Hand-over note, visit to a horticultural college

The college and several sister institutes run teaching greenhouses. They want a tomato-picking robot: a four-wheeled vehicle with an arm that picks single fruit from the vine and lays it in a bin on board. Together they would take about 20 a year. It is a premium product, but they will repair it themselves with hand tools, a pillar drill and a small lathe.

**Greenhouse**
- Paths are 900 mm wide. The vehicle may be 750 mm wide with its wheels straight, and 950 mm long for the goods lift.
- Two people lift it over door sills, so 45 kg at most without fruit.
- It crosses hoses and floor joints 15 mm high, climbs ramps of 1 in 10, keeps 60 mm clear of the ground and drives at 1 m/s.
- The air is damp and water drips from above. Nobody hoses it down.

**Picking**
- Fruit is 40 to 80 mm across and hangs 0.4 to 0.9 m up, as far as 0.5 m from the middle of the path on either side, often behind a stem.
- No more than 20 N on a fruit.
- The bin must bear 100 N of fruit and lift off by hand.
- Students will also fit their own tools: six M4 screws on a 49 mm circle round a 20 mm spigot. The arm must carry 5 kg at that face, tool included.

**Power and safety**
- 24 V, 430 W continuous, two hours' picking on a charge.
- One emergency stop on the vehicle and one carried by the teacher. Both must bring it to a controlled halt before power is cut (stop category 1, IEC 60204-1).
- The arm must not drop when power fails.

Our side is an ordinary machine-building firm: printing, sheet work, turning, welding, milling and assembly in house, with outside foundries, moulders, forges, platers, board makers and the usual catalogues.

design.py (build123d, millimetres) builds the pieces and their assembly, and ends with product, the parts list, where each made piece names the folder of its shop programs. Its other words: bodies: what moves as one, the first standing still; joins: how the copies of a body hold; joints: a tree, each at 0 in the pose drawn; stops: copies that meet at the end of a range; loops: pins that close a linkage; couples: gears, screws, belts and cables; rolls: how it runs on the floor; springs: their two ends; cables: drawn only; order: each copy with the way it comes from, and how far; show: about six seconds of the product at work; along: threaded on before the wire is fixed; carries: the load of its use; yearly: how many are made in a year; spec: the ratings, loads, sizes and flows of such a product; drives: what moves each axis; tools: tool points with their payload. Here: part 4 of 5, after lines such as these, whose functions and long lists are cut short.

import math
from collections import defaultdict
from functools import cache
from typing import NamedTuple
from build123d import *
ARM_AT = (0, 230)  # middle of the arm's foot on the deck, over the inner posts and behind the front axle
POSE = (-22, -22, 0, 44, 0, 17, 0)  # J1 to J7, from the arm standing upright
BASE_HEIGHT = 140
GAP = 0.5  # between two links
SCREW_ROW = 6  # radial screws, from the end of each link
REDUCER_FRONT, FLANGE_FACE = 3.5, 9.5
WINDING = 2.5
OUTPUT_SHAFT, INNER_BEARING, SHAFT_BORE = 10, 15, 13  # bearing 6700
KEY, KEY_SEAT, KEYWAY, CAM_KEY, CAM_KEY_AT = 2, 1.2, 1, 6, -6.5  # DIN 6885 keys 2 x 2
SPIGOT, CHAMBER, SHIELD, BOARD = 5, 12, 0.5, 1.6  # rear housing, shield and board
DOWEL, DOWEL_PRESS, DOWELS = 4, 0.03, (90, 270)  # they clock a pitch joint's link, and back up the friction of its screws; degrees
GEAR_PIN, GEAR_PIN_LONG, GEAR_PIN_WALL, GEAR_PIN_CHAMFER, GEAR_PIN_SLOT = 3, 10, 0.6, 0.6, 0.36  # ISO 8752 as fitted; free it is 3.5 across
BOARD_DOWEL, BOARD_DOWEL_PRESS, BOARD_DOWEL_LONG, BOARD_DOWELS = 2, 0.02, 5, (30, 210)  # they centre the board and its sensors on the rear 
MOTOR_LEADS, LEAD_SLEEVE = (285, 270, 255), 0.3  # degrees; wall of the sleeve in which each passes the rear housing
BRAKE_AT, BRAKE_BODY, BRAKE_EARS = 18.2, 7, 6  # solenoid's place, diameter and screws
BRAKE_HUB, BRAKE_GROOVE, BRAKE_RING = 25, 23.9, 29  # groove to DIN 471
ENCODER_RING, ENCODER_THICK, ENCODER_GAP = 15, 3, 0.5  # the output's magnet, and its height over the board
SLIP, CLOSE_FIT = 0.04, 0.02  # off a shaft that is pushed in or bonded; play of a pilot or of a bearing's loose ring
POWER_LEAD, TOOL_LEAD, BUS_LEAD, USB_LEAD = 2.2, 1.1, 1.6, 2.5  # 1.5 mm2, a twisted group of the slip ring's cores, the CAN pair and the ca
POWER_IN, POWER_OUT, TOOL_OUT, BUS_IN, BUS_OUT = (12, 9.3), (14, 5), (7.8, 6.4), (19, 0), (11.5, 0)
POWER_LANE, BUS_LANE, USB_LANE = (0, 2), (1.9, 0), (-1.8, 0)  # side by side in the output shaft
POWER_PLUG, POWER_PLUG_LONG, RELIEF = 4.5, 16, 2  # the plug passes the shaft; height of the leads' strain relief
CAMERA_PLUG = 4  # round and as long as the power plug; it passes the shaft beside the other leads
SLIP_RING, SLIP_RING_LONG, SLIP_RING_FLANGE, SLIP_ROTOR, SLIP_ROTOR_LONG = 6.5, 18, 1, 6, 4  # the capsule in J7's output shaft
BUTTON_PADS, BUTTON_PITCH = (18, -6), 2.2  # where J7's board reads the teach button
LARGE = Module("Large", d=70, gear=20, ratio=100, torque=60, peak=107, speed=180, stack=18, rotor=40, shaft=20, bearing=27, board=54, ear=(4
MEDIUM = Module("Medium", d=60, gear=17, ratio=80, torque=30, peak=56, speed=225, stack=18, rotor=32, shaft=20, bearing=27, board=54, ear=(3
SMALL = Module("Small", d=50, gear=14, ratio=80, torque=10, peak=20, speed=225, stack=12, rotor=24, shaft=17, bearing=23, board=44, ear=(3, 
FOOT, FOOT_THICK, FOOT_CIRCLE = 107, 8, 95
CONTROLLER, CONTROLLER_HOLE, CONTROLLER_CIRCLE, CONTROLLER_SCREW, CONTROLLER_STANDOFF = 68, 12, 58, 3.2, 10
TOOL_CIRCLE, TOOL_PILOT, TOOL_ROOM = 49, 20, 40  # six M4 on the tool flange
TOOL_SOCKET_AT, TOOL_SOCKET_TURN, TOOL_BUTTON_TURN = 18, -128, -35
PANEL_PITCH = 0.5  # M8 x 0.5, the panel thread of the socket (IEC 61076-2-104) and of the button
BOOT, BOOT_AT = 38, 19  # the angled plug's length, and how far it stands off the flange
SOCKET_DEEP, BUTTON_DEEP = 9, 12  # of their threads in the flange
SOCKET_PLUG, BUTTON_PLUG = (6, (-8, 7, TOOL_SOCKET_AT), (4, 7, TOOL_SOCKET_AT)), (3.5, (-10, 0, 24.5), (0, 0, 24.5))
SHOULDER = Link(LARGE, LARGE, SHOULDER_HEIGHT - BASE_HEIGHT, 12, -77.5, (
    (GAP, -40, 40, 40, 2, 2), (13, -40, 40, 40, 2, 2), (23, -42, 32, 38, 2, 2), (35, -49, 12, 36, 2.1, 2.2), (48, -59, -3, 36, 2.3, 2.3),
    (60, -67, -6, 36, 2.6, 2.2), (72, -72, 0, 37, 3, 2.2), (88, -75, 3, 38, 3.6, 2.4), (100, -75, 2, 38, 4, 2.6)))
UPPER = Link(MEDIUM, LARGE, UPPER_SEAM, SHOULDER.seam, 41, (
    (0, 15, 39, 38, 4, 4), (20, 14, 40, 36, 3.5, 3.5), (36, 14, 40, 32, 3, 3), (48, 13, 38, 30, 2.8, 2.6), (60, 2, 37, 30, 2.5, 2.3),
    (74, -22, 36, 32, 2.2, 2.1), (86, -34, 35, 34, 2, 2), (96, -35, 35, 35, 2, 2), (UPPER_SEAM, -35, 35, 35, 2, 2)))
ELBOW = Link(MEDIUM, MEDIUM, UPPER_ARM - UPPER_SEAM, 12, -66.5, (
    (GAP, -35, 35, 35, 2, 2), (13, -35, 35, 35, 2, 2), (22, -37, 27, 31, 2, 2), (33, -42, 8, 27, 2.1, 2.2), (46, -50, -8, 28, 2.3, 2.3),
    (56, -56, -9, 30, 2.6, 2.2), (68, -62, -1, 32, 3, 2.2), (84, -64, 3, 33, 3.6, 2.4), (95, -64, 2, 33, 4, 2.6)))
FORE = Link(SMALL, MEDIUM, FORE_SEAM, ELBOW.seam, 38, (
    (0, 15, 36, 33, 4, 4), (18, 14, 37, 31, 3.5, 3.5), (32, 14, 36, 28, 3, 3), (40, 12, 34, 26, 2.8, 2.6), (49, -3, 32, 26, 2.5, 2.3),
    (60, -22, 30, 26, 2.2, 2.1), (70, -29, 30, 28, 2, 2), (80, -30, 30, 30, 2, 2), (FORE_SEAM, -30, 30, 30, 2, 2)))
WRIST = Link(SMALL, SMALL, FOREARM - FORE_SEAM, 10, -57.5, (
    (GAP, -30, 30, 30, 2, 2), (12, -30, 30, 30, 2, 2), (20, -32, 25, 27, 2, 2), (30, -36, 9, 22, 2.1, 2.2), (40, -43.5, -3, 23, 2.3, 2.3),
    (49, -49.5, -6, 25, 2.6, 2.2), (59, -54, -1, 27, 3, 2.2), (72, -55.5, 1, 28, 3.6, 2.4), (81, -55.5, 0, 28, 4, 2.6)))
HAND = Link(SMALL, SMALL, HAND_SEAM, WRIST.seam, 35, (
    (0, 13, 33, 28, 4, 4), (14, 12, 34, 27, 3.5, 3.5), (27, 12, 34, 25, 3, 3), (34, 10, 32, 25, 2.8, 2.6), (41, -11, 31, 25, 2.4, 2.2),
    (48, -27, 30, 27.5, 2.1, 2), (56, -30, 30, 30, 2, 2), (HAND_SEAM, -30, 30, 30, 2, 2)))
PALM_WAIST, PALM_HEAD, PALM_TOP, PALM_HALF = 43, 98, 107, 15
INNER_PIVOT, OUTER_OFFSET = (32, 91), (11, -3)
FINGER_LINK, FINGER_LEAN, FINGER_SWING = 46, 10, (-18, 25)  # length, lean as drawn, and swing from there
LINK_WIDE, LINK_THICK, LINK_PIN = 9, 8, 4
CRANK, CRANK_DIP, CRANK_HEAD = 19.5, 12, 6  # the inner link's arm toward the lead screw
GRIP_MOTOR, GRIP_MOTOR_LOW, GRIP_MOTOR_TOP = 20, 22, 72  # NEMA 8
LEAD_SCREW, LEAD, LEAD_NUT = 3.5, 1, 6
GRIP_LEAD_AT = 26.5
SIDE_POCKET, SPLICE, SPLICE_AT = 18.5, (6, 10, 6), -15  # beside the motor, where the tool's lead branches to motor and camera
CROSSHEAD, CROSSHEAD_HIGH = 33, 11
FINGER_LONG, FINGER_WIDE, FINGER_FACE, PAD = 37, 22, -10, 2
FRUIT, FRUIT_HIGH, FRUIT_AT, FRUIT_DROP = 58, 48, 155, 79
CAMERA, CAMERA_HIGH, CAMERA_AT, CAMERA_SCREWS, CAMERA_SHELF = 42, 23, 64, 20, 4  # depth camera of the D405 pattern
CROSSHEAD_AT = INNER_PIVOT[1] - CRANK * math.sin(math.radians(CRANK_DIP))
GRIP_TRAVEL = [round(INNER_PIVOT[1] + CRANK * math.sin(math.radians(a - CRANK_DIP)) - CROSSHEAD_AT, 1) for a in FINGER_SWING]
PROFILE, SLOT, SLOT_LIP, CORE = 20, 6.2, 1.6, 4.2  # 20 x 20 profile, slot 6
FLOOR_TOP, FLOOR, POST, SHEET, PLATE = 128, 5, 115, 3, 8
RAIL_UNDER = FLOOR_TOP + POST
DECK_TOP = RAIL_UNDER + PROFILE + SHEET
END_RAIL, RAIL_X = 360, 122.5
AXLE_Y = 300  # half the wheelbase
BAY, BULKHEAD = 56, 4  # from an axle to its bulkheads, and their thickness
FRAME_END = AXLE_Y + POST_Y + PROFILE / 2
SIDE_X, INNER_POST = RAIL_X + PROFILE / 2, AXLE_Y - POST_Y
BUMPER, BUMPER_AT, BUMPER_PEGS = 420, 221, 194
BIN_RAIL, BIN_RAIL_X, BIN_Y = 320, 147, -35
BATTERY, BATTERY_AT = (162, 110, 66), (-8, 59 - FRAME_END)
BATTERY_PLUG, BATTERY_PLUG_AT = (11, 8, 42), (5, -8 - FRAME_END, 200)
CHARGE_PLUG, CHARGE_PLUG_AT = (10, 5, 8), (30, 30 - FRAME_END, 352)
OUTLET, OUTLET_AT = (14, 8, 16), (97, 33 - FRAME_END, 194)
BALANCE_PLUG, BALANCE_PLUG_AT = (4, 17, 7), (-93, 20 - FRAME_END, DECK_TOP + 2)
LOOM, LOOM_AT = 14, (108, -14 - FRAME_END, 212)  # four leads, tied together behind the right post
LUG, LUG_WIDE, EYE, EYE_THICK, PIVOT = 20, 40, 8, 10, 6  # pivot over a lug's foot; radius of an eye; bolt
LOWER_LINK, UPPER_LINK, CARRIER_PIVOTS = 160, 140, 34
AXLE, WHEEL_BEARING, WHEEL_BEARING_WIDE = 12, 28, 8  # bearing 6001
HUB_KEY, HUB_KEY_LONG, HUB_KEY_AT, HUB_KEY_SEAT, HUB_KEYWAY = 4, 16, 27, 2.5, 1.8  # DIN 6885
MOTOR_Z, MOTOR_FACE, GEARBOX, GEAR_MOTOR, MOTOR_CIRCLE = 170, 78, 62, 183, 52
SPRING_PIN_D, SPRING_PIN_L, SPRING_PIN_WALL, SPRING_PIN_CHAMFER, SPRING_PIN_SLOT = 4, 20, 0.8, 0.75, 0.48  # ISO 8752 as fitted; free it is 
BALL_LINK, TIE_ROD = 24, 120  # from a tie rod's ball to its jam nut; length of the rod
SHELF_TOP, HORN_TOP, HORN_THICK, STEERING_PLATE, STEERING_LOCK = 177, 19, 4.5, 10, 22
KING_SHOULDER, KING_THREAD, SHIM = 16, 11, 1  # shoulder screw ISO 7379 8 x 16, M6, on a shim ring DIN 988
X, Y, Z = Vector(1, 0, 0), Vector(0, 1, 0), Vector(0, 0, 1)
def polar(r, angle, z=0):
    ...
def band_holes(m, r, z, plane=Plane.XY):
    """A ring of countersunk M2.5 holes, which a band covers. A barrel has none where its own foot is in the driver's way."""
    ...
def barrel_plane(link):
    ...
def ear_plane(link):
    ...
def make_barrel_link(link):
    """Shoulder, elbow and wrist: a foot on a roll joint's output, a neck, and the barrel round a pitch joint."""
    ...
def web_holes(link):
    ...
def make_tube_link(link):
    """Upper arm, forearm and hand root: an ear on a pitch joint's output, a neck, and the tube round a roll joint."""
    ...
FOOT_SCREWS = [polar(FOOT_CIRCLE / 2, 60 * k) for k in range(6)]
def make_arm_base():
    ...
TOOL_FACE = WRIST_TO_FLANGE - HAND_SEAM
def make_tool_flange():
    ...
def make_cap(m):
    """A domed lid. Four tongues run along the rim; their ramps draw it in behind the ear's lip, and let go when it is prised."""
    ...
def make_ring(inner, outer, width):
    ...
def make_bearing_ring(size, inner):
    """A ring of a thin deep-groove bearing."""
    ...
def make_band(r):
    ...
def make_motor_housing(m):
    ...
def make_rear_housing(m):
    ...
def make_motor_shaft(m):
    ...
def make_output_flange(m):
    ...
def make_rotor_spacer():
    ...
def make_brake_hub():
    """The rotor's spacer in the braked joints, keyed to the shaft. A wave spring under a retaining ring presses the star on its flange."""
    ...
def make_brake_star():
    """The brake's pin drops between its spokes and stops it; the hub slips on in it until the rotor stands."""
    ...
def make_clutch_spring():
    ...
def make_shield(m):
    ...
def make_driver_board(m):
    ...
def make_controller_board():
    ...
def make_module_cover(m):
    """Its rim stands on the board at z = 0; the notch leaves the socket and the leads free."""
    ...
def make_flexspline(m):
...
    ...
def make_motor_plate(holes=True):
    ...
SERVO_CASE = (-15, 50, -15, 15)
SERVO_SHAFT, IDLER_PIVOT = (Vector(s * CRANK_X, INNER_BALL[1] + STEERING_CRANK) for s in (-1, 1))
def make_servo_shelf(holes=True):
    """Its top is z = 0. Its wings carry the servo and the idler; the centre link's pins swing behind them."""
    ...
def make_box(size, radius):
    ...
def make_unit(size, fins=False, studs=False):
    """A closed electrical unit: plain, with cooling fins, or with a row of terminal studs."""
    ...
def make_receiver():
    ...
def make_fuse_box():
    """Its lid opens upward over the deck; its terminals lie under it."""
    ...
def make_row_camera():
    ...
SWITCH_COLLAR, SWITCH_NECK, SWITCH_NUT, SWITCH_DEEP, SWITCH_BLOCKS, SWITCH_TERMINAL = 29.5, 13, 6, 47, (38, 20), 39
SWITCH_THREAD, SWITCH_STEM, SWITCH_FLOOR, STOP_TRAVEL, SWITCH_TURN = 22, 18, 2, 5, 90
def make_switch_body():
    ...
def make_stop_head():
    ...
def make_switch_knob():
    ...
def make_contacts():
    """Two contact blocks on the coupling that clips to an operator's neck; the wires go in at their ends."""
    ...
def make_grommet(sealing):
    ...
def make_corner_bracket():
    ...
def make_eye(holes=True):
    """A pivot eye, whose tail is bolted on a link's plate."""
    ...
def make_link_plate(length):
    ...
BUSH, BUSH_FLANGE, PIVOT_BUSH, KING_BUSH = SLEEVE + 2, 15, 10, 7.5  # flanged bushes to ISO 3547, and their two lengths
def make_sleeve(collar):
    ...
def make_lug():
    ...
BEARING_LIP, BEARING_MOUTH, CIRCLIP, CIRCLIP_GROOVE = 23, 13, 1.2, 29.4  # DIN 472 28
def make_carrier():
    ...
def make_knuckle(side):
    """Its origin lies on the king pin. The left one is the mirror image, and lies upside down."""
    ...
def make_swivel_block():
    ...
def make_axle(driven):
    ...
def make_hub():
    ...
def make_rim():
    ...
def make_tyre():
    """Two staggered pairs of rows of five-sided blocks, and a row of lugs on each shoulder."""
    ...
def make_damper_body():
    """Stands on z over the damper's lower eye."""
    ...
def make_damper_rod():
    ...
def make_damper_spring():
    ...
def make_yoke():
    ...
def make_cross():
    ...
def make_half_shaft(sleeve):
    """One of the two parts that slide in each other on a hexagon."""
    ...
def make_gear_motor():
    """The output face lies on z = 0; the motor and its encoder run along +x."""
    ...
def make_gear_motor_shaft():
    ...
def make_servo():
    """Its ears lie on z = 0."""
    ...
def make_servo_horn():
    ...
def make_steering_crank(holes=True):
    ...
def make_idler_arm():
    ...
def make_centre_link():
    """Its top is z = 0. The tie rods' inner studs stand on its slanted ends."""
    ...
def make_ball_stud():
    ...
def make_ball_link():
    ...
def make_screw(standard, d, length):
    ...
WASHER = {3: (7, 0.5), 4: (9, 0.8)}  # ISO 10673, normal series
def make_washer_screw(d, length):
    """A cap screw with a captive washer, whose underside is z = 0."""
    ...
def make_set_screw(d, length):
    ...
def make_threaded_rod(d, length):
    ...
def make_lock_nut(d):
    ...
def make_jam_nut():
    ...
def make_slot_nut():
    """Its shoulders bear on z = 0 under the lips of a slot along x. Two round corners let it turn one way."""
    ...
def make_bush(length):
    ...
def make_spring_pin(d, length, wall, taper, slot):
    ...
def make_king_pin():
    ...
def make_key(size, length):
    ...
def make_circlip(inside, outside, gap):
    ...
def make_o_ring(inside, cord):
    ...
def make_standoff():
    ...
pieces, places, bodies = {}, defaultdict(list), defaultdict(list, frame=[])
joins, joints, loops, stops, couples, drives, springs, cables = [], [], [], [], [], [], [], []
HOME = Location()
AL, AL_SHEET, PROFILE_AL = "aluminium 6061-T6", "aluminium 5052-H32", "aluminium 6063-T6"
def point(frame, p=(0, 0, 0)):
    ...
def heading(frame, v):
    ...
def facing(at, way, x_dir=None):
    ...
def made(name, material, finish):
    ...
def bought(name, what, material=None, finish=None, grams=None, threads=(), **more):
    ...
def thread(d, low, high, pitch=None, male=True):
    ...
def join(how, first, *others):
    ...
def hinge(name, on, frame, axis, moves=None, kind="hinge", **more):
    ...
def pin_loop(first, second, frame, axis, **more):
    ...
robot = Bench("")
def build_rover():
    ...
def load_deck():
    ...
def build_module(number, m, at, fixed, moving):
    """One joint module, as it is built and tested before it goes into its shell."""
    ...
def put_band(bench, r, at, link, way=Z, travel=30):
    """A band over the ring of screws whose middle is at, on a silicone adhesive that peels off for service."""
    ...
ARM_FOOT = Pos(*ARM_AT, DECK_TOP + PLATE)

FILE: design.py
LINKS = (("Shoulder", SHOULDER), ("Upper arm", UPPER), ("Elbow", ELBOW), ("Forearm", FORE), ("Wrist", WRIST), ("Hand root", HAND))


SLACK_LOW, SLACK_BEND = 15, 3 * USB_LEAD  # the leads' service loop in the foot of a link
BASE_SLACK, BASE_PLUGS = (-24, 34, 58), 52  # their loop in the base: back, bottom and top; height of the plugs
POWER_RUN, CAMERA_RUN = (12, 6.8), (-6, -2.2)  # how far to the side these leads lie at the foot and at the top of a neck
CAMERA_ARCH = 7  # height of the camera's lead over a board


def neck_run(link, y, top=None):
    """The straight of a lead from its service loop up the neck, to where it turns in behind the pitch joint's board."""
    m = link.pitch
    return Vector(0, y, SLACK_LOW + 1.5 * SLACK_BEND), Vector(link.seam + m.board_at - BOARD - 1, y if top is None else top, link.length - (m.board + 1 if m.brake else m.r + 0.5))


def plug_ends(link, s):
    """Where the plug in the plus lead (1), the minus lead (-1) or the camera's (0) lies: in the base, in a neck, or under a cap."""
    if not link:
        middle, way = Vector(POWER_IN[0], s * POWER_IN[1], BASE_PLUGS) if s else (BASE_PLUGS - 8) * Z, Z
    elif link.end < 0:
        low, high = neck_run(link, *(s * y for y in POWER_RUN)) if s else neck_run(link, *CAMERA_RUN)
        middle, way = (low + high) / 2, (high - low).normalized()
    else:
        across, up = (s * (POWER_LANE[1] + 6 * POWER_LEAD), 0) if s else (0, SLACK_BEND - USB_LANE[0] + POWER_PLUG_LONG / 2)
        middle, way = Vector(link.seam + FLANGE_FACE + link.pitch.cable_loop, across, up), Z
    return middle - way * POWER_PLUG_LONG / 2, middle + way * POWER_PLUG_LONG / 2


def put_plugs(bench, link):
    plug = bought("Power plug", "inline bullet plug and socket 3 mm, 25 A, in their sleeves", "brass", "black plastic", 1.2)
    usb = bought("Camera plug", f"keyed round inline plug and socket {CAMERA_PLUG} mm, 4 poles and screen, for USB 2.0, 1 A", "brass", "nickel", 0.8)
    ends = [plug_ends(link, s) for s in (1, -1, 0)]
    names = [bench.copy(piece, facing(a, b - a)) for piece, (a, b) in zip((plug, plug, usb), ends)]
    if link and link.end < 0:
        bench.steer(names, (link.length - ends[0][0].Z) * Z, 80 * X)
    elif link:
        bench.step(names[:2], X, 100)
        bench.steer(names[2:], -POWER_PLUG_LONG / 2 * Z, 100 * X)
    else:
        bench.step(names, Z, 100)


def screw_on_link(bench, m, heads):
    """The screws through a link's web. In the larger joints their captive washers spread the preload on the casting."""
    if m is SMALL:
        return bench.screws("ISO7380", m.link_screw, 8, heads, X)
    d, length = m.link_screw, m.web + 6
    screw = bought(f"Washer screw M{d}x{length}", f"socket cap screw M{d} x {length}, 8.8, with captive washer, ISO 10644", "alloy steel", "zinc steel",
                   {3: 1, 4: 2.3}[d], [thread(d, WASHER[d][1] - length, 0)])
    return bench.put_all(screw, [facing(p, X) for p in heads], X, length + 2)


TO_SOCKET = Rot(0, 0, TOOL_SOCKET_TURN)


def put_tool_flange(output, piece):
    """Socket and button are screwed in on the bench, with their pigtails free. These are plugged to the slip ring's slack leads as the flange goes on."""
    bench = output.aside("tool flange")
    shell = bench.put(piece)
    socket, button = (facing(polar(SMALL.tube, a, TOOL_SOCKET_AT), polar(1, a), Z) for a in (TOOL_SOCKET_TURN, TOOL_BUTTON_TURN))
    bench.within(socket).put(bought("Tool plug", "M8 panel socket with pigtail and angled plug, 8 pins, 30 V 1.5 A", "brass", "dark grey plastic", 12, [thread(8, -SOCKET_DEEP, 0, PANEL_PITCH)]))
    bench.within(button).put(bought("Teach button", "panel push button M8 x 0.5 with pigtail, 24 V 0.1 A", "stainless steel", "steel", 4, [thread(8, -BUTTON_DEEP, 0, PANEL_PITCH)]))
    for name, poles, grams, (d, near, _) in (("Button plug", 2, 0.2, BUTTON_PLUG), ("Socket plug", 8, 0.7, SOCKET_PLUG)):
        plug = bought(name, f"keyed round inline plug and socket {d} mm, {poles} poles, 30 V 1.5 A", "PA6", "black plastic", grams)
        bench.within(TO_SOCKET).put(plug, facing(near, X), -Z)
    output.bring(bench, Z, 40)
    return shell


def build_arm():
    """From the base outward. Gives each module with its fixed and its moving side, and the links."""
    bench = robot.within(ARM_FOOT)
    bench.put(made("Arm plate", AL, "anodised aluminium"), Pos(0, 0, -PLATE))
    robot.screws("ISO7380", 5, 16, [(*p, DECK_TOP + PLATE) for p in ARM_PLATE_SCREWS], Z)
    posts = [polar(CONTROLLER_CIRCLE / 2, 45 + 90 * k) for k in range(4)]
    threads = [thread(3, -6, 0), thread(3, CONTROLLER_STANDOFF - 6, CONTROLLER_STANDOFF, male=False)]
    bench.put_all(bought("Standoff", "hexagon standoff M3 x 10, male and female", "brass", "brass", 2, threads), [Pos(p) for p in posts])
    bench.put(made("Controller board", "FR4", "green"), Pos(0, 0, CONTROLLER_STANDOFF))
    bench.screws("ISO4762", 3, 6, [p + (CONTROLLER_STANDOFF + BOARD) * Z for p in posts], Z)
    shell = bench.put(made("Arm base", "aluminium A356", "white paint"))
    bench.screws("ISO4762", 5, 14, [p + FOOT_THICK * Z for p in FOOT_SCREWS], Z)
    put_plugs(bench, None)

    seat, m, r, modules, frames = bench.within(Pos(0, 0, BASE_HEIGHT)), LARGE, LARGE.tube, [], []
    for number, (name, link) in enumerate((*LINKS, ("Tool flange", None)), 1):
        body, turn = name.lower(), POSE[number - 1]
        seat.bring(build_module(number, m, seat.frame, seat.body, body), Z, 90)
        seat.screws_in("ISO10642", 2.5, 8, band_holes(m, r, -SCREW_ROW))
        put_band(seat, r, Pos(0, 0, -SCREW_ROW), shell)
        output = seat.within(Rot(0, 0, turn), body)
        modules.append((m, seat, output))
        piece = made(name, "aluminium A356", "white paint") if link else made(name, AL, "anodised aluminium")
        if number % 2:
            bench = output
            plugs = [Pos(polar(m.link_circle, a, FLANGE_FACE - 0.5)) for a in m.link_screws]  # keep the grease from the holes that a roll joint leaves free
            bench.put_all(bought(f"Set screw M{m.link_screw}x4", f"ISO4026 M{m.link_screw}x4"), plugs, Z, 6)
            shell = bench.put(piece) if link else put_tool_flange(bench, piece)
            bench.screws_in("ISO10642", 2.5, 10, band_holes(m, r, GAP + SCREW_ROW))
            put_band(bench, r, Pos(0, 0, GAP + SCREW_ROW), shell, Z, 150)
            if link:
                put_plugs(bench, link)
                seat, m, r = bench.within(barrel_plane(link).location), link.pitch, link.pitch.barrel
        else:
            bench = output.within(ear_plane(link).location.inverse())
            shell = bench.put(piece, HOME, X, 90)
            screw_on_link(bench, m, [h.at for h in web_holes(link) if not h.reamed])
            put_plugs(bench, link)
            join("snap", bench.put(made(f"{m.name} cap", "PA12", "black plastic"), facing((link.end, 0, 0), X, -Z), X), shell)
            seat, m, r = bench.within(Pos(0, 0, link.length)), link.roll, link.roll.tube
        frames.append(bench)
    return modules, frames


# ---------------------------------------------------------------- gripper


def build_gripper(flange):
    hand, black = flange.aside("gripper", Pos(0, 0, TOOL_FACE)), "black anodised"
    back = hand.put(made("Palm back", AL, black))
    drive, what = hand.aside("drive"), "closed-loop NEMA 8 lead screw motor 24 V with CAN driver and bus termination, Tr3.5 x 1, 60 N"
    parts = drive.step([drive.copy(bought("Grip motor", what, "steel", "black paint", 95)),
                        drive.copy(bought("Lead screw", what, "stainless steel", "steel", 4), Pos(0, 0, GRIP_MOTOR_TOP - 25), "grip screw"),
                        drive.copy(bought("Lead nut", what, "brass", "brass", 2), Pos(0, 0, CROSSHEAD_AT - CROSSHEAD_HIGH / 2), "grip")])
    crosshead = drive.put(made("Crosshead", "brass C360", "brass"), Pos(0, 0, CROSSHEAD_AT), body="grip")
    join("press", crosshead, parts[2])
    hand.bring(drive, -Y, 30)
    # Too large for the ways out of its pocket, the splice also takes the pull on both leads.
    splice = bought("Lead splice", "solder splice in adhesive-lined heat-shrink, 8 cores", "PA6", "black plastic", 0.6)
    hand.put(splice, Pos(SPLICE_AT, 0, GRIP_LEAD_AT - SPLICE[2] / 2), -Y, 30)
    hinge("grip", hand.body, hand.frame * Pos(0, 0, CROSSHEAD_AT), Z, kind="slide", range=GRIP_TRAVEL)
    hinge("grip screw", hand.body, hand.frame, Z)
    stops.extend({"joint": "grip", "at": at, "between": [crosshead, other]} for at, other in zip(GRIP_TRAVEL, (parts[0], back)))
    couples.append({"follows": "grip screw", "drive": "grip", "ratio": -360 / LEAD, "between": parts[1:], "unit": True})
    drives.append({"joint": "grip", "by": parts[:2], "rated": 50, "peak": 60, "speed": 15})

    pads = []
    for side, turn in (("right", 0), ("left", 180)):
        finger, lean = hand.aside(f"{side} finger", Rot(0, 0, turn), f"{side} finger"), Rot(90, 0, 90 - FINGER_LEAN)
        roots = [Pos(x, 0, z) for x, z in PALM_PIVOTS]
        tips = [Pos((root * lean * Pos(FINGER_LINK, 0, 0)).position) for root in roots]
        tip = finger.put(made("Finger", "PA12", "black plastic"), tips[0])
        pads.append(finger.put(made("Finger pad", "rubber EPDM", "dark grey rubber"), tips[0] * facing((FINGER_FACE, 0, 0), -X, -Y), -X))
        join("glue", tip, pads[-1])
        for level, root, end in zip(("Inner", "Outer"), roots, tips):
            link = hinge(f"{side} {level.lower()} link", hand.body, finger.frame * root, Y)
            bar = finger.put(made(f"{level} finger link", "aluminium 7075-T6", black), root * lean, -Z, 30, link)
            pin = bought("Grooved pin", f"centre-grooved pin ISO8742 {LINK_PIN} x {FINGER_WIDE}", "stainless steel", "bright steel", 2.2)
            join("press", bar, finger.put(pin, end * facing((0, -FINGER_WIDE / 2, 0), Y), Y, body=link))
        hinge(finger.body, f"{side} inner link", finger.frame * tips[0], Y)
        pin_loop(link, finger.body, finger.frame * tips[1], Y)
        head = Pos(INNER_PIVOT[0] - CRANK * math.cos(math.radians(CRANK_DIP)), 0, CROSSHEAD_AT)
        pin_loop("grip", f"{side} inner link", finger.frame * head, Y, type="slot", along=heading(finger.frame, X))
        hand.bring(finger, -Y, 40)
    front = hand.within(Rot(0, 0, 180))
    front.put(made("Palm front", AL, black), HOME, Y)
    for view in (hand, front):
        view.screws_in("ISO10642", 3, 20, [h for h in palm_holes() if h.sink], finish="blackened steel")
    join("press", back, *hand.put_all(bought("Dowel 4x30", "ISO2338 4x30"), [facing((s * x, -PALM_HALF, z), Y) for x, z in PALM_PIVOTS for s in (1, -1)], Y))
    hand.put(made("Gripper adapter", AL, "anodised aluminium"), HOME, -Z)
    hand.screws_in("ISO10642", 3, 12, adapter_holes()[:4])
    eye = hand.aside("camera")
    eye.put(made("Camera bracket", "PA12", "black plastic"))
    eye.put(bought("Camera", "short-range stereo depth camera, USB, 5 V 1.6 W, 42 x 42 x 23", "aluminium", "black paint", 60, CAMERA_THREADS))
    eye.screws("ISO4762", 3, 8, [h.at - CAMERA_SHELF * Z for h in CAMERA_THREADS], -Z)
    face = flange.within(Pos(0, 0, TOOL_FACE))
    face.bring(hand, Z, 20)
    face.screws("ISO4762", 4, 12, ADAPTER_SCREWS, Z)
    face.bring(eye, Y, 20)
    face.screws("ISO4762", 3, 8, [(x, PALM_HALF + 3, z) for x, z in CAMERA_FEET], Y)
    fruit = hinge("tomato", face.body, face.frame * Pos(0, 0, FRUIT_AT), Z, kind="slide", range=[0, FRUIT_DROP], loose=True)
    face.put(bought("Tomato", "tomato", "fruit", "#d8281a plastic", 85, prop=True), Pos(0, 0, FRUIT_AT), Z, 70, fruit)
    return face


wheels = build_rover()
modules, limbs = build_arm()
tool = build_gripper(limbs[-1])
load_deck()


# ================================================================ cables

BRAKE_PADS, PAIR_PITCH = (9.5, 15.5), 2.8  # on a driver board; between the two holes of a pair
SUPPLY_PLUG, BUS_PLUG, NETWORK_PLUG = (2, -25), (27, -9), (-8, 26)  # on the controller board
BUS_SLACK = [(30, 30, 46), (-31, 30, 46), (-31, -30, 52), (24, -30, 52)]  # a coil in the arm's base
RISER = 3.6  # from the arm's axis to the four leads that come up round the camera's


def cable(d, colour, corners, radius=None):
    """A cable from end to end. Its corners are rounded as far as the radius and the straights allow."""
    owners, points = zip(*corners)
    legs = [b - a for a, b in zip(points, points[1:])]
    ways = [leg.normalized() for leg in legs]
    turns = [0, *(math.tan(math.radians(a.get_angle(b)) / 2) for a, b in zip(ways, ways[1:])), 0]
    through = [(owners[0], points[0], ways[0])]
    for k in range(1, len(legs)):
        r = min(radius or 5 * d, *(legs[j].length / max(turns[j] + turns[j + 1], 0.01) for j in (k - 1, k)))
        before, after = ways[k - 1], ways[k]
        bend = [(points[k] - before * r * turns[k], before), (points[k] + after * r * turns[k], after)]
        if turns[k] > 0.5:
            bend.insert(1, (points[k] + (after - before).normalized() * r * (math.hypot(1, turns[k]) - 1), (before + after).normalized()))
        for at, way in bend:
            if min((at - through[-1][1]).length, (at - points[-1]).length) > 1:
                through.append((owners[k], at, way))
    through.append((owners[-1], points[-1], ways[-1]))
    cables.append({"d": d, "finish": f"{colour} rubber", "through": [[body, point(HOME, at), heading(HOME, way)] for body, at, way in through]})


def service_loop(start, end, back, low, top):
    """One upright turn of a rising lead. It starts over one point and rises again over the other."""
    ys = [start[1] + (end[1] - start[1]) * share for share in (0, 0.6, 1, 1)]
    return [(x, y, z) for (x, z), y in zip(((start[0], top), (back, top), (back, low), (end[0], low)), ys)]


def foot_loop(link, lane, y):
    return service_loop(lane, (lane[0], y), 3 - link.roll.r, SLACK_LOW, SLACK_LOW + 2 * SLACK_BEND)


def behind_board(link, y, out, high):
    """Where a lead from the neck has risen to that height over the pitch joint's board, so far out from its axis."""
    return link.seam + link.pitch.board_at - BOARD - high, y, link.length - out


def ear_loop(link, lane, reach, s):
    """Under a cap: out of the shaft, down, and round to one side."""
    x = link.seam + FLANGE_FACE + link.pitch.cable_loop
    return [(x, lane[1], -lane[0]), (x, lane[1], -reach), (x, s * reach, -reach)]


def ear_neck(link, y):
    return link.seam + FLANGE_FACE + link.pitch.cable_loop - 1, y, link.pitch.barrel + 2


def through_shaft(module, lane, pad=None, d=0):
    """A lead's way through a joint, from a pad on its board if it starts there."""
    m, fixed, output = module
    back = m.board_at - BOARD
    arch = [(*pad, back), (*pad, back - 3 * d), (*lane, back - 3 * d)] if pad else []
    return fixed.via(*arch, (*lane, m.shaft_end)) + output.via((*lane, m.reducer_back))


def wire_power(s, colour):
    """The plus or the minus lead. Each board comes with its leads soldered in, and they meet at a plug in the link between."""
    lane, pad_in, pad_out = ((x, s * y) for x, y in (POWER_LANE, POWER_IN, POWER_OUT))
    for k, (limb, link) in enumerate(zip((robot.within(ARM_FOOT), *limbs), (None, *dict(LINKS).values()))):
        (m, fixed, _), (near, far) = modules[k], plug_ends(link, s)
        back, slack, rest = m.board_at - BOARD, [], []
        if k % 2:
            low, high = neck_run(link, *(s * y for y in POWER_RUN))
            slack, rest = [*foot_loop(link, lane, low.Y), low], [high, behind_board(link, high.Y, pad_in[0] + 4.4 * POWER_LEAD, 3 * POWER_LEAD)]
        elif link:
            slack, rest = ear_loop(link, lane, abs(near.Y), s), [far + 3 * Z, ear_neck(link, 4 * s)]
        if link:
            cable(POWER_LEAD, colour, through_shaft(modules[k - 1], lane, pad_out, POWER_LEAD) + limb.via(*slack, near), SLACK_BEND)
        cable(POWER_LEAD, colour, limb.via(far, *rest) + fixed.via((*pad_in, back - (3 * POWER_LEAD if k % 2 else m.cover + 3)), (*pad_in, back)))


def wire_bus():
    """Each CAN lead is long enough to be plugged into the next board while its module is still outside the shell."""
    board = CONTROLLER_STANDOFF + BOARD
    for k, (limb, link) in enumerate(zip((robot.within(ARM_FOOT), *limbs), (None, *dict(LINKS).values()))):
        m, fixed, _ = modules[k]
        level, outside = m.board_at - BOARD - BUS_LEAD / 2, BUS_IN[0] + 3 * BUS_LEAD
        way = through_shaft(modules[k - 1], BUS_LANE, BUS_OUT, BUS_LEAD) if link else limb.via((*BUS_PLUG, board), (*BUS_PLUG, BUS_SLACK[0][2]), *BUS_SLACK)
        if k % 2:
            way += limb.via(*foot_loop(link, BUS_LANE, POWER_OUT[1]), neck_run(link, POWER_OUT[1])[0] + BUS_LANE[0] * X) + fixed.via((m.board + 6, 0, level))
        else:
            if link:
                loop = ear_loop(link, BUS_LANE, 2 * link.pitch.barrel / 3, 1)
                way += limb.via(*loop, (*loop[-1][:2], POWER_PLUG_LONG - 3), ear_neck(link, 6.5))
            way += fixed.via((outside, 0, level - m.cover - 3), (outside, 0, level))
        cable(BUS_LEAD, "grey", way + fixed.via((*BUS_IN, level)), SLACK_BEND if k % 2 else 30)


def wire_camera(start):
    """From the computer to the slip ring, with a plug in the base and in each link: every module has its own length of the lead."""
    for k, (limb, link) in enumerate(zip((robot.within(ARM_FOOT), *limbs), (None, *dict(LINKS).values()))):
        (m, fixed, _), (near, far) = modules[k], plug_ends(link, 0)
        back, slack, rest = m.board_at - BOARD, [], []
        if k % 2:
            low, high = neck_run(link, *CAMERA_RUN)
            slack, rest = [*foot_loop(link, USB_LANE, low.Y)[:-1], (low.X, low.Y, SLACK_LOW), low], [high, behind_board(link, -1, POWER_OUT[0], CAMERA_ARCH)]
        elif link:
            slack, rest = ear_loop(link, USB_LANE, 0, 0)[:1], [Vector(ear_neck(link, 0)) + 2 * Z]
        cable(USB_LEAD, "white", start + limb.via(*slack, near), SLACK_BEND)
        start = limb.via(far, *rest) + fixed.via((*USB_LANE, back - (CAMERA_ARCH if k % 2 else m.cover + 3)))
        start += fixed.via((*USB_LANE, back - SLIP_RING_FLANGE)) if link is HAND else through_shaft(modules[k], USB_LANE)
    cable(USB_LEAD, "white", start, SLACK_BEND)


def wire_tool():
    """From J7's board into the slip ring; from its rotor, side by side through a slack loop in the flange, to the plugs of socket and button; and on to the hand."""
    (m, fixed, _), flange = modules[-1], limbs[-1].within(TO_SOCKET)
    back, level, loop = m.board_at - BOARD, TOOL_SOCKET_AT, TOOL_ROOM / 2 - 5
    arch, rotor = back - SLIP_RING_FLANGE - 3 * TOOL_LEAD, back + SLIP_RING_LONG + SLIP_ROTOR_LONG
    for k, (colour, pad) in enumerate((("red", TOOL_OUT), ("grey", BUS_OUT), ("black", (POWER_OUT[0], -POWER_OUT[1])), ("yellow", BUTTON_PADS))):
        high = arch - TOOL_LEAD * (pad == BUTTON_PADS)
        cable(TOOL_LEAD, colour, fixed.via((*pad, back), (*pad, high), *(polar(2, 75 - 60 * k, z) for z in (high, back - SLIP_RING_FLANGE))))
    for k, colour in enumerate(("black", "red", "grey", "white", "yellow")):
        lane = (k - 2) * (TOOL_LEAD + 0.05)
        end = Vector(BUTTON_PLUG[1]) if colour == "yellow" else Vector(SOCKET_PLUG[1]) + (lane + TOOL_LEAD / 2) * Z
        cable(TOOL_LEAD, colour, flange.via((0, lane, rotor), *((x, y, level + lane) for x, y in ((0, lane), (0, -loop), (-loop, -loop))), (-loop, end.Y, end.Z), end))
    start, socket = Vector(SOCKET_PLUG[2]), Vector(SMALL.tube - SOCKET_DEEP, 0, level)
    cable(3, "black", flange.via(start, start + 4 * X, socket - 4 * X, socket))
    turn = TOOL_BUTTON_TURN - TOOL_SOCKET_TURN
    for z, colour in ((0.7, "yellow"), (-0.7, "black")):
        start, button = Vector(BUTTON_PLUG[2]) + z * Z, polar(SMALL.tube - BUTTON_DEEP, turn, level + z + 1)
        cable(1, colour, flange.via(start, start + 4 * X, start + 4 * X + 8 * Y, button - polar(3, turn), button))

    x, y, z = polar(SMALL.tube + BOOT_AT, TOOL_SOCKET_TURN, TOOL_SOCKET_AT + BOOT - TOOL_FACE)
    splice = Vector(SPLICE_AT, 0, GRIP_LEAD_AT)
    cable(3, "black", tool.via((x, y, z), (x + 9, y, z + 42), (x - 12, y + 10, z + 42), (x - 20, 0, GRIP_LEAD_AT), splice - SPLICE[0] / 2 * X))
    for y, colour in ((-2, "red"), (0, "black"), (2, "grey")):
        cable(TOOL_LEAD, colour, tool.via(splice + Vector(SPLICE[0] / 2, y), (-GRIP_MOTOR / 2, y, GRIP_LEAD_AT)))
    side, z = -CAMERA / 2, CAMERA_AT + CAMERA_HIGH / 2
    cable(USB_LEAD, "black", tool.via((side, CAMERA_Y, z), (side - 9, CAMERA_Y, z), (side - 9, CAMERA_Y, CAMERA_AT - 12), splice + CAMERA_Y * Y, splice + SPLICE[1] / 2 * Y))


def wire_arm():
    wire_power(1, "red")
    wire_power(-1, "black")
    wire_bus()
    wire_tool()
    for m, fixed, _ in modules:
        for a in MOTOR_LEADS:
            way = ((m.lead_at, m.stack_end - WINDING + 0.5), (m.lead_at, m.rear - SPIGOT - 2), (m.lead_pad, m.board_at + 1.6), (m.lead_pad, m.board_at))
            cable(m.lead, "blue", fixed.via(*(polar(r, a, z) for r, z in way)))
        for s in (1, -1) * m.brake:
            cable(0.8, "yellow", fixed.via((BRAKE_BODY / 2 - 0.3, BRAKE_AT - 1.4, m.board_at + 2.4 + 0.5 * s), (BRAKE_PADS[0] + s * PAIR_PITCH / 2, BRAKE_PADS[1] + 0.4 * s, m.board_at + 0.4)))


def lead(d, colour, start, *rest, radius=None):
    """A cable of the rover, from one terminal's points over corners to another's."""
    cable(d, colour, robot.via(*start, *rest[:-1], *rest[-1][::-1]), radius)


def terminal(unit, side, along=0, high=12):
    """A terminal in the side of a unit on the floor, and the point in front of it where its lead may turn."""
    at, size = UNITS[unit]
    face = Vector(*at, FLOOR_TOP + high) + side * abs(side.dot(Vector(size))) / 2 + (Y if side.X else X) * along
    return face, face + side * 12


def rising(unit, side, along, z):
    """A terminal whose lead turns up to that height."""
    face, turn = terminal(unit, side, along)
    return face, turn, (turn.X, turn.Y, z)


def jumper(d, colour, unit, side, along, other):
    """A straight lead across to the facing side of another unit."""
    start = terminal(unit, side, along)[0]
    lead(d, colour, [start], [start + side * side.dot(terminal(other, -side)[0] - start)])


def stud(unit, along, high):
    """A stud on top of a unit, and the point at that height over it."""
    (x, y), size = UNITS[unit]
    return (x, y + along, FLOOR_TOP + size[2] + STUD), (x, y + along, high)


def switch(at, side, y=0):
    """A terminal at the end of a switch's contact blocks, and the point where its lead may turn."""
    end = Vector(at[0], at[1] + y, DECK_TOP - SWITCH_TERMINAL) + side * SWITCH_BLOCKS[0] / 2
    return end, end + side * 12


def fuse(x, y, z):
    """A terminal under the fuse box, and the point at that height under it."""
    return tuple((FUSE_BOX_AT[0] + x, FUSE_BOX_AT[1] + y, height) for height in (DECK_TOP - FUSE_WELL[2], z))


def riser(x, y, z):
    """The corner under the arm's base where a lead turns up through the deck and the controller board."""
    return ARM_AT[0] + x, ARM_AT[1] + y, z

def wire_tail():
    """The leads that hang over the end rail, and go down through the seals in the deck."""
    def down(seal, s, z):
        x, y = seal[0] + s * DECK_LEAD_AT, seal[1]
        return (x, y - 75, DECK_TOP + 4), (x, y - 24, DECK_TOP + 18), (x, y, DECK_TOP + 18), (x, y, DECK_TOP + 3), (x, y, z)

    (x, y, low), tail = BATTERY_PLUG_AT, -FRAME_END
    top, high, motor = DECK_TOP + 1 + BATTERY[2], low + BATTERY_PLUG[2], MOTOR_FACE - GEARBOX / 2
    for s, colour in ((1, "red"), (-1, "black")):
        lead(DECK_LEAD, colour, ((20 + 3 * s, tail + 30, top), (19 + 3 * s, tail + 30, top + 18)), (8 + 4 * s, y + 3, top + 18), (3 * s, y, 285),
             ((x + 2.5 * s, y, high), (x + 2.5 * s, y, high + 14)), radius=60)
        lead(1.6, colour, [(CHARGE_PLUG_AT[0] + 2 * s, CHARGE_PLUG_AT[1], top)], [Vector(CHARGE_PLUG_AT) + 2 * s * X])
        out = y - 3.5 - 2.2 * s
        loop = [(x, y - 2.2 * s, low), (x, y - 2.2 * s, 152), (58, out, 136), (LOOM_AT[0], out, 170), (LOOM_AT[0], out, 236), (DECK_SEALS[2][0] + s * DECK_LEAD_AT, out, DECK_TOP + 28)]
        ends = [fuse(14, -6, 222)] if s > 0 else [(40, -130, 208), stud("Bus bar", -27, 208)]
        lead(DECK_LEAD, "black", loop, *down(DECK_SEALS[2], s, 222 if s > 0 else 208), *ends, radius=50)
        left = [(-12, tail - 8, 211 + 3 * s), (-62, tail - 12, 222 + 4 * s), (-110 + 3 * s, tail - 16, DECK_TOP + 22)]
        right = [(14 + 3 * s, tail - 18, 207 + 3 * s), (40, tail - 18, 168 + 3 * s), (LOOM_AT[0] - 2.2 * s, tail - 18, 166 + 3 * s), (LOOM_AT[0] - 2.2 * s, tail - 18, 236), (100 - 3 * s, tail - 18, DECK_TOP + 14)]
        for side, outside, seal in ((-1, left, DECK_SEALS[0]), (1, right, DECK_SEALS[1])):
            window = outside[0]
            start = [(side * motor, 42 - AXLE_Y + 3 * s, z) for z in (MOTOR_Z + 26, window[2] + 6)] + [(window[0], -AXLE_Y - 30, window[2])]
            end = terminal("Wheel driver", -Y, side * 62 - side * 3 * s, 10)
            lead(DECK_LEAD, colour, start, *outside, *down(seal, -side * s, end[0].Z), end, radius=40)
    x, y, z = Vector(BALANCE_PLUG_AT) + BALANCE_PLUG[2] * Z
    for side, colour in ((y + 3, "red"), (y - 3, "black")):
        lead(1.6, colour, ((x + 9, side, top), (x + 9, side, top + 8)), (x - 7, side, top + 8), [(x, side, z)])
    y = RECEIVER[2] / 2 - AXLE_Y - BAY
    lead(3, "grey", rising("Safety relay", -X, -40, 216), (0, -150, 216), ((0, y, RECEIVER[1]), (0, y, 216)))
    x, y, z = Vector(OUTLET_AT) + OUTLET[2] * Z
    lead(3, "black", ((22, y, 176), (50, y, 176)), (50, y, 226), ((x, y, z), (x, y, 226)))


def wire_rover():
    wire_tail()
    foot, board, level = ARM_FOOT.position, CONTROLLER_STANDOFF + BOARD, DECK_TOP - SWITCH_TERMINAL
    # Drives
    lead(4, "red", fuse(14, 6, 232), stud("Contactor", -9, 232))
    lead(4, "red", stud("Contactor", 9, 208), rising("Wheel driver", Y, 58, 208))
    jumper(4, "black", "Bus bar", X, 0, "Wheel driver")
    lead(3, "red", stud("Contactor", 9, 238), (60, -51, 238), fuse(4, 6, 238))
    for s, colour, start in ((1, "red", fuse(-6, 6, 234)), (-1, "black", stud("Bus bar", 27, 234))):
        lane, plug = (0, s * RISER), plug_ends(None, s)[0]
        lead(3, colour, start, riser(30 * s, lane[1], 234), riser(*lane, 234), *(foot + p for p in service_loop(lane, (plug.X, plug.Y), *BASE_SLACK)), [foot + plug])
    lead(3, "red", fuse(-6, 6, 200), rising("Brake chopper", -Y, 16, 200))
    lead(3, "black", stud("Bus bar", -9, 174), rising("Brake chopper", -Y, 6, 174))
    for s in (1, -1):
        motor = s * (MOTOR_FACE - GEARBOX / 2)
        for colour, x in (("black", motor + 5), ("grey", motor - 5)):
            lead(3, colour, terminal("Wheel driver", -Y, x, 16)[:1], [(x, GEAR_MOTOR - AXLE_Y, MOTOR_Z - 16)])
    servo = SERVO_SHAFT + Vector(SERVO_CASE[1], AXLE_Y, SHELF_TOP + 9)
    lead(3, "grey", rising("Wheel driver", Y, -10, 205), (servo, (-8, servo.Y, servo.Z), (-8, servo.Y, 205)))
    # Control supply and stop circuit
    lead(3, "red", fuse(-14, 0, level), switch(SWITCH_AT, X)[:1])
    lead(3, "red", switch(SWITCH_AT, -X), (SWITCH_AT[0] - 31, -100, level), rising("Safety relay", -Y, -2, level))
    lead(3, "black", stud("Bus bar", 9, 186), rising("Safety relay", -Y, -10, 186))
    for along, plus, coil in ((0, "red", "yellow"), (10, "black", "black")):
        jumper(3, plus, "Safety relay", Y, along, "Converter")
        jumper(2, coil, "Contactor", Y, along, "Safety relay")
    jumper(2, "yellow", "Wheel driver", Y, 36, "Safety relay")
    for s in (1, -1):
        end = switch(STOP_AT, s * X)
        lead(3, "grey", rising("Safety relay", Y, 40 + 3 * s, level), (26 + 2.5 * s, INNER_POST - 10, level), (22 + 2.5 * s, AXLE_Y - BAY + 4, level), (20 + 2.5 * s, AXLE_Y - 34, RAIL_UNDER),
             (end[1].X, AXLE_Y + 5, RAIL_UNDER), end)
    for colour, start, x, plug in (("yellow", rising("Safety relay", -X, 10, 214), RISER, SUPPLY_PLUG), ("blue", rising("Computer", Y, 30, 214), -RISER, NETWORK_PLUG)):
        lead(3, colour, start, riser(x, 0, 214), foot + Vector(x, 0, 2 * board + 3), (foot + Vector(*plug, board), foot + Vector(*plug, 2 * board + 3)))
    # Computer
    jumper(4, "grey", "Converter", -X, -15, "Computer")
    jumper(3, "grey", "Computer", -Y, 22, "Wheel driver")
    wire_camera(robot.via(*rising("Computer", Y, 45, 210), riser(0, 0, 210)))
    side, y = -ROW_CAMERA[0] / 2, FRAME_END - PROFILE + ROW_CAMERA[2] / 2
    lead(3, "white", rising("Computer", Y, 15, level), (-22, INNER_POST, level), (-22, AXLE_Y - BAY + 4, level), (-40, AXLE_Y - 34, RAIL_UNDER), (-50, AXLE_Y + 10, RAIL_UNDER),
         (-22, AXLE_Y + 44, 206), (-22, y, 206), (side - 16, y, 190), ((side, y, ROW_CAMERA_AT), (side - 16, y, ROW_CAMERA_AT)))


wire_arm()
wire_rover()


def copies(name, shape):
    return [place * shape for place in places[name]]


if __name__ == "__main__":
    assembly = Compound(children=[
        *copies("Floor plate", make_floor()),  # Floor plate
        *copies("Keel", make_keel()),  # Keel
        *copies("Cap screw M4x12", make_screw("ISO4762", 4, 12)),  # Cap screw M4x12
        *copies("Cap screw M4x14", make_screw("ISO4762", 4, 14)),  # Cap screw M4x14
        *copies("Lock nut M4", make_lock_nut(4)),  # Lock nut M4
        *copies("Motor bulkhead", make_bulkhead("motor")),  # Motor bulkhead
        *copies("Post", make_profile(POST, POST_HOLES)),  # Post
        *copies("Slot nut", make_slot_nut()),  # Slot nut
        *copies("Button screw M5x8", make_screw("ISO7380", 5, 8)),  # Button screw M5x8
        *copies("Motor plate", make_motor_plate()),  # Motor plate
        *copies("Wheel motor", make_gear_motor()),  # Wheel motor
        *copies("Wheel motor shaft", make_gear_motor_shaft()),  # Wheel motor shaft
        *copies("Button screw M5x16", make_screw("ISO7380", 5, 16)),  # Button screw M5x16
        *copies("End plate", make_bulkhead("end")),  # End plate
        *copies("End rail", make_profile(END_RAIL)),  # End rail
        *copies("Corner bracket", make_corner_bracket()),  # Corner bracket
        *copies("Radio stop", make_receiver()),  # Radio stop
        *copies("Row camera", make_row_camera()),  # Row camera
        *copies("Fuse box", make_fuse_box()),  # Fuse box
        *copies("Button screw M4x10", make_screw("ISO7380", 4, 10)),  # Button screw M4x10
        *copies("Servo shelf", make_servo_shelf()),  # Servo shelf
        *copies("Steering servo", make_servo()),  # Steering servo
        *copies("Servo horn", make_servo_horn()),  # Servo horn
        *copies("Steering crank", make_steering_crank()),  # Steering crank
        *copies("Centre link", make_centre_link()),  # Centre link
        *copies("Idler arm", make_idler_arm()),  # Idler arm
        *copies("Cap screw M3x14", make_screw("ISO4762", 3, 14)),  # Cap screw M3x14
        *copies("Cap screw M3x8", make_screw("ISO4762", 3, 8)),  # Cap screw M3x8
        *copies("Button screw M4x12", make_screw("ISO7380", 4, 12)),  # Button screw M4x12
        *copies("Steering bulkhead", make_bulkhead("steering")),  # Steering bulkhead
        *copies("Cap screw M5x12", make_screw("ISO4762", 5, 12)),  # Cap screw M5x12
        *copies("Computer", make_unit(UNITS["Computer"][1], fins=True)),  # Computer
        *copies("Wheel driver", make_unit(UNITS["Wheel driver"][1], fins=True)),  # Wheel driver
        *copies("Converter", make_unit(UNITS["Converter"][1], fins=True)),  # Converter
        *copies("Contactor", make_unit(UNITS["Contactor"][1], studs=True)),  # Contactor
        *copies("Brake chopper", make_unit(UNITS["Brake chopper"][1], fins=True)),  # Brake chopper
        *copies("Bus bar", make_unit(UNITS["Bus bar"][1], studs=True)),  # Bus bar
        *copies("Safety relay", make_unit(UNITS["Safety relay"][1])),  # Safety relay
        *copies("Deck", make_deck()),  # Deck
        *copies("Bin rail", make_profile(BIN_RAIL)),  # Bin rail
        *copies("Cap screw M5x5", make_screw("ISO4762", 5, 5)),  # Cap screw M5x5
        *copies("Stop button", make_switch_body()),  # Stop button
        *copies("Stop button head", make_stop_head()),  # Stop button head
        *copies("Panel nut", make_ring(SWITCH_THREAD / 2, 14.5, SWITCH_NUT)),  # Panel nut
        *copies("Stop button contacts", make_contacts()),  # Stop button contacts
        *copies("Main switch", make_switch_body()),  # Main switch
        *copies("Main switch head", make_switch_knob()),  # Main switch head
        *copies("Main switch contacts", make_contacts()),  # Main switch contacts
        *copies("Grommet", make_grommet(sealing=False)),  # Grommet
        *copies("Sealing grommet", make_grommet(sealing=True)),  # Sealing grommet
        *copies("Long rail", make_profile(LONG_RAIL, RAIL_HOLES)),  # Long rail
        *copies("Side cover", make_side_cover()),  # Side cover
        *copies("Button screw M5x6", make_screw("ISO7380", 5, 6)),  # Button screw M5x6
        *copies("Wheel carrier", make_carrier()),  # Wheel carrier
        *copies("Pivot bush", make_bush(PIVOT_BUSH)),  # Pivot bush
        *copies("Pivot sleeve", make_sleeve(collar=False)),  # Pivot sleeve
        *copies("Bearing 6001 inner ring", make_ring(6, 8.55, 8)),  # Bearing 6001 inner ring
        *copies("Bearing 6001 outer ring", make_ring(8.85, 14, 8)),  # Bearing 6001 outer ring
        *copies("Circlip", make_circlip(WHEEL_BEARING - 4, CIRCLIP_GROOVE, 6)),  # Circlip
        *copies("Drive axle", make_axle(driven=True)),  # Drive axle
        *copies("Hub key", make_key(HUB_KEY, HUB_KEY_LONG)),  # Hub key
        *copies("Wheel hub", make_hub()),  # Wheel hub
        *copies("Washer M10", make_ring(5.25, 10, 2)),  # Washer M10
        *copies("Lock nut M10", make_lock_nut(10)),  # Lock nut M10
        *copies("Shaft yoke", make_yoke()),  # Shaft yoke
        *copies("Shaft cross", make_cross()),  # Shaft cross
        *copies("Shaft sleeve", make_half_shaft(sleeve=True)),  # Shaft sleeve
        *copies("Shaft spline", make_half_shaft(sleeve=False)),  # Shaft spline
        *copies("Spring pin", make_spring_pin(SPRING_PIN_D, SPRING_PIN_L, SPRING_PIN_WALL, SPRING_PIN_CHAMFER, SPRING_PIN_SLOT)),  # Spring pin
        *copies("Lower link plate", make_link_plate(LOWER_LINK)),  # Lower link plate
        *copies("Pivot eye", make_eye()),  # Pivot eye
        *copies("Cap screw M4x20", make_screw("ISO4762", 4, 20)),  # Cap screw M4x20
        *copies("Pivot lug", make_lug()),  # Pivot lug
        *copies("Cap screw M6x70", make_screw("ISO4762", 6, 70)),  # Cap screw M6x70
        *copies("Lock nut M6", make_lock_nut(6)),  # Lock nut M6
        *copies("Upper link plate", make_link_plate(UPPER_LINK)),  # Upper link plate
        *copies("Damper spring", make_damper_spring()),  # Damper spring
        *copies("Damper body", make_damper_body()),  # Damper body
        *copies("Damper rod", make_damper_rod()),  # Damper rod
        *copies("Damper sleeve", make_sleeve(collar=True)),  # Damper sleeve
        *copies("Cap screw M6x120", make_screw("ISO4762", 6, 120)),  # Cap screw M6x120
        *copies("Cap screw M5x16", make_screw("ISO4762", 5, 16)),  # Cap screw M5x16
        *copies("Cap screw M6x40", make_screw("ISO4762", 6, 40)),  # Cap screw M6x40
        *copies("Knuckle", make_knuckle(side=1)),  # Knuckle
        *copies("Left knuckle", make_knuckle(side=-1)),  # Left knuckle
        *copies("Stub axle", make_axle(driven=False)),  # Stub axle
        *copies("Swivel block", make_swivel_block()),  # Swivel block
        *copies("King pin bush", make_bush(KING_BUSH)),  # King pin bush
        *copies("King pin shim", make_ring(PIVOT / 2 + 0.02, PIVOT, SHIM)),  # King pin shim
        *copies("King pin", make_king_pin()),  # King pin
        *copies("Tie rod", make_threaded_rod(5, TIE_ROD)),  # Tie rod
        *copies("Jam nut", make_jam_nut()),  # Jam nut
        *copies("Ball link", make_ball_link()),  # Ball link
        *copies("Ball stud", make_ball_stud()),  # Ball stud
        *copies("Bumper", make_profile(BUMPER, BUMPER_HOLES, cells=2)),  # Bumper
        *copies("Button screw M5x25", make_screw("ISO7380", 5, 25)),  # Button screw M5x25
        *copies("Outlet plug", make_box(OUTLET, 2)),  # Outlet plug
        *copies("Button screw M5x30", make_screw("ISO7380", 5, 30)),  # Button screw M5x30
        *copies("Rim", make_rim()),  # Rim
        *copies("Tyre", make_tyre()),  # Tyre
        *copies("Cap screw M6x12", make_screw("ISO4762", 6, 12)),  # Cap screw M6x12
        *copies("Arm plate", make_arm_plate()),  # Arm plate
        *copies("Standoff", make_standoff()),  # Standoff
        *copies("Controller board", make_controller_board()),  # Controller board
        *copies("Cap screw M3x6", make_screw("ISO4762", 3, 6)),  # Cap screw M3x6
        *copies("Arm base", make_arm_base()),  # Arm base
        *copies("Cap screw M5x14", make_screw("ISO4762", 5, 14)),  # Cap screw M5x14
        *copies("Power plug", make_pin(POWER_PLUG, POWER_PLUG_LONG)),  # Power plug
        *copies("Camera plug", make_pin(CAMERA_PLUG, POWER_PLUG_LONG)),  # Camera plug
        *copies("Large motor housing", make_motor_housing(LARGE)),  # Large motor housing
        *copies("Large shaft seal", make_shaft_seal(LARGE)),  # Large shaft seal
        *copies("Bearing 6704 inner ring", make_bearing_ring(6704, inner=True)),  # Bearing 6704 inner ring
        *copies("Bearing 6704 outer ring", make_bearing_ring(6704, inner=False)),  # Bearing 6704 outer ring
        *copies("Large stator", make_stator(LARGE)),  # Large stator
        *copies("Large motor shaft", make_motor_shaft(LARGE)),  # Large motor shaft
        *copies("Key 2x18", make_key(KEY, 18)),  # Key 2x18
        *copies("Large rotor", make_rotor(LARGE)),  # Large rotor
        *copies("Brake hub", make_brake_hub()),  # Brake hub
        *copies("Brake star", make_brake_star()),  # Brake star
        *copies("Clutch spring", make_clutch_spring()),  # Clutch spring
        *copies("Clutch ring", make_circlip(BRAKE_GROOVE, BRAKE_RING, 2)),  # Clutch ring
        *copies("Bearing 6700 inner ring", make_bearing_ring(6700, inner=True)),  # Bearing 6700 inner ring
        *copies("Bearing 6700 outer ring", make_bearing_ring(6700, inner=False)),  # Bearing 6700 outer ring
        *copies("Key 2x6", make_key(KEY, 6)),  # Key 2x6
        *copies("Large O-ring", make_o_ring(2 * LARGE.teeth + 1, 1)),  # Large O-ring
        *copies("Large flexspline", make_flexspline(LARGE)),  # Large flexspline
        *copies("Large ring gear", make_ring_gear(LARGE)),  # Large ring gear
        *copies("Large wave generator", make_wave_generator(LARGE)),  # Large wave generator
        *copies("Cap screw M2x6", make_screw("ISO4762", 2, 6)),  # Cap screw M2x6
        *copies("Large rear housing", make_rear_housing(LARGE)),  # Large rear housing
        *copies("Large wave washer", make_wave_washer(LARGE)),  # Large wave washer
        *copies("Large shield", make_shield(LARGE)),  # Large shield
        *copies("Large lead sleeve", make_lead_sleeve(LARGE)),  # Large lead sleeve
        *copies("Brake solenoid", make_brake_solenoid()),  # Brake solenoid
        *copies("Brake pin", make_brake_pin()),  # Brake pin
        *copies("Cap screw M2x5", make_screw("ISO4762", 2, 5)),  # Cap screw M2x5
        *copies("Button screw M2.5x5", make_screw("ISO7380", 2.5, 5)),  # Button screw M2.5x5
        *copies("Large output flange", make_output_flange(LARGE)),  # Large output flange
        *copies("Dowel 2x5", make_pin(BOARD_DOWEL, BOARD_DOWEL_LONG)),  # Dowel 2x5
        *copies("Dowel 4x12", make_pin(DOWEL, LARGE.dowel_long)),  # Dowel 4x12
        *copies("Dowel 4x10", make_pin(DOWEL, MEDIUM.dowel_long)),  # Dowel 4x10
        *copies("Spring pin 3x10", make_spring_pin(GEAR_PIN, GEAR_PIN_LONG, GEAR_PIN_WALL, GEAR_PIN_CHAMFER, GEAR_PIN_SLOT)),  # Spring pin 3x10
        *copies("Countersunk screw M2.5x10", make_screw("ISO10642", 2.5, 10)),  # Countersunk screw M2.5x10
        *copies("Large encoder disc", make_encoder_disc(LARGE)),  # Large encoder disc
        *copies("Encoder ring", make_ring((OUTPUT_SHAFT + CLOSE_FIT) / 2, ENCODER_RING / 2, ENCODER_THICK)),  # Encoder ring
        *copies("Large driver board", make_driver_board(LARGE)),  # Large driver board
        *copies("Large module cover", make_module_cover(LARGE)),  # Large module cover
        *copies("Countersunk screw M2x10", make_screw("ISO10642", 2, 10)),  # Countersunk screw M2x10
        *copies("Countersunk screw M2x12", make_screw("ISO10642", 2, 12)),  # Countersunk screw M2x12
        *copies("Strain relief", make_strain_relief()),  # Strain relief
        *copies("Band 80", make_band(LARGE.tube)),  # Band 80
        *copies("Set screw M4x4", make_set_screw(4, 4)),  # Set screw M4x4
        *copies("Set screw M3x4", make_set_screw(3, 4)),  # Set screw M3x4
        *copies("Shoulder", make_barrel_link(SHOULDER)),  # Shoulder
        *copies("Countersunk screw M2.5x8", make_screw("ISO10642", 2.5, 8)),  # Countersunk screw M2.5x8
        *copies("Band 78", make_band(LARGE.barrel)),  # Band 78
        *copies("Upper arm", make_tube_link(UPPER)),  # Upper arm
        *copies("Washer screw M4x12", make_washer_screw(4, 12)),  # Washer screw M4x12
        *copies("Large cap", make_cap(LARGE)),  # Large cap
        *copies("Medium motor housing", make_motor_housing(MEDIUM)),  # Medium motor housing
        *copies("Medium stator", make_stator(MEDIUM)),  # Medium stator
        *copies("Medium rotor", make_rotor(MEDIUM)),  # Medium rotor
        *copies("Medium motor shaft", make_motor_shaft(MEDIUM)),  # Medium motor shaft
        *copies("Medium O-ring", make_o_ring(2 * MEDIUM.teeth + 1, 1)),  # Medium O-ring
        *copies("Medium flexspline", make_flexspline(MEDIUM)),  # Medium flexspline
        *copies("Medium ring gear", make_ring_gear(MEDIUM)),  # Medium ring gear
        *copies("Medium wave generator", make_wave_generator(MEDIUM)),  # Medium wave generator
        *copies("Medium rear housing", make_rear_housing(MEDIUM)),  # Medium rear housing
        *copies("Medium output flange", make_output_flange(MEDIUM)),  # Medium output flange
        *copies("Band 70", make_band(MEDIUM.tube)),  # Band 70
        *copies("Elbow", make_barrel_link(ELBOW)),  # Elbow
        *copies("Band 68", make_band(MEDIUM.barrel)),  # Band 68
        *copies("Forearm", make_tube_link(FORE)),  # Forearm
        *copies("Washer screw M3x10", make_washer_screw(3, 10)),  # Washer screw M3x10
        *copies("Medium cap", make_cap(MEDIUM)),  # Medium cap
        *copies("Small motor housing", make_motor_housing(SMALL)),  # Small motor housing
        *copies("Small shaft seal", make_shaft_seal(SMALL)),  # Small shaft seal
        *copies("Bearing 6703 inner ring", make_bearing_ring(6703, inner=True)),  # Bearing 6703 inner ring
        *copies("Bearing 6703 outer ring", make_bearing_ring(6703, inner=False)),  # Bearing 6703 outer ring
        *copies("Small stator", make_stator(SMALL)),  # Small stator
        *copies("Small motor shaft", make_motor_shaft(SMALL)),  # Small motor shaft
        *copies("Small rotor", make_rotor(SMALL)),  # Small rotor
        *copies("Rotor spacer", make_rotor_spacer()),  # Rotor spacer
        *copies("Small O-ring", make_o_ring(2 * SMALL.teeth + 1, 1)),  # Small O-ring
        *copies("Small flexspline", make_flexspline(SMALL)),  # Small flexspline
        *copies("Small ring gear", make_ring_gear(SMALL)),  # Small ring gear
        *copies("Small wave generator", make_wave_generator(SMALL)),  # Small wave generator
        *copies("Small rear housing", make_rear_housing(SMALL)),  # Small rear housing
        *copies("Small wave washer", make_wave_washer(SMALL)),  # Small wave washer
        *copies("Small shield", make_shield(SMALL)),  # Small shield
        *copies("Small lead sleeve", make_lead_sleeve(SMALL)),  # Small lead sleeve
        *copies("Small output flange", make_output_flange(SMALL)),  # Small output flange
        *copies("Small encoder disc", make_encoder_disc(SMALL)),  # Small encoder disc
        *copies("Small driver board", make_driver_board(SMALL)),  # Small driver board
        *copies("Small module cover", make_module_cover(SMALL)),  # Small module cover
        *copies("Band 60", make_band(SMALL.tube)),  # Band 60
        *copies("Wrist", make_barrel_link(WRIST)),  # Wrist
        *copies("Band 58", make_band(SMALL.barrel)),  # Band 58
        *copies("Hand root", make_tube_link(HAND)),  # Hand root
        *copies("Button screw M3x8", make_screw("ISO7380", 3, 8)),  # Button screw M3x8
        *copies("Small cap", make_cap(SMALL)),  # Small cap
        *copies("Slip ring", make_slip_ring()),  # Slip ring
        *copies("Slip ring rotor", make_slip_rotor()),  # Slip ring rotor
        *copies("Slip ring sleeve", make_slip_sleeve()),  # Slip ring sleeve
        *copies("Tool flange", make_tool_flange()),  # Tool flange
        *copies("Tool plug", make_tool_plug()),  # Tool plug
        *copies("Teach button", make_button()),  # Teach button
        *copies("Button plug", make_pigtail_plug(*BUTTON_PLUG)),  # Button plug
        *copies("Socket plug", make_pigtail_plug(*SOCKET_PLUG)),  # Socket plug
        *copies("Palm back", make_palm(camera=True)),  # Palm back
        *copies("Grip motor", make_grip_motor()),  # Grip motor
        *copies("Lead screw", make_pin(LEAD_SCREW, 52)),  # Lead screw
        *copies("Lead nut", make_ring(LEAD_SCREW / 2 + 0.02, LEAD_NUT / 2 + 0.02, CROSSHEAD_HIGH)),  # Lead nut
        *copies("Crosshead", make_crosshead()),  # Crosshead
        *copies("Lead splice", make_box(SPLICE, 1.5)),  # Lead splice
        *copies("Finger", make_finger()),  # Finger
        *copies("Finger pad", make_finger_pad()),  # Finger pad
        *copies("Inner finger link", make_finger_link(crank=True)),  # Inner finger link
        *copies("Grooved pin", make_grooved_pin()),  # Grooved pin
        *copies("Outer finger link", make_finger_link(crank=False)),  # Outer finger link
        *copies("Palm front", make_palm(camera=False)),  # Palm front
        *copies("Countersunk screw M3x20", make_screw("ISO10642", 3, 20)),  # Countersunk screw M3x20
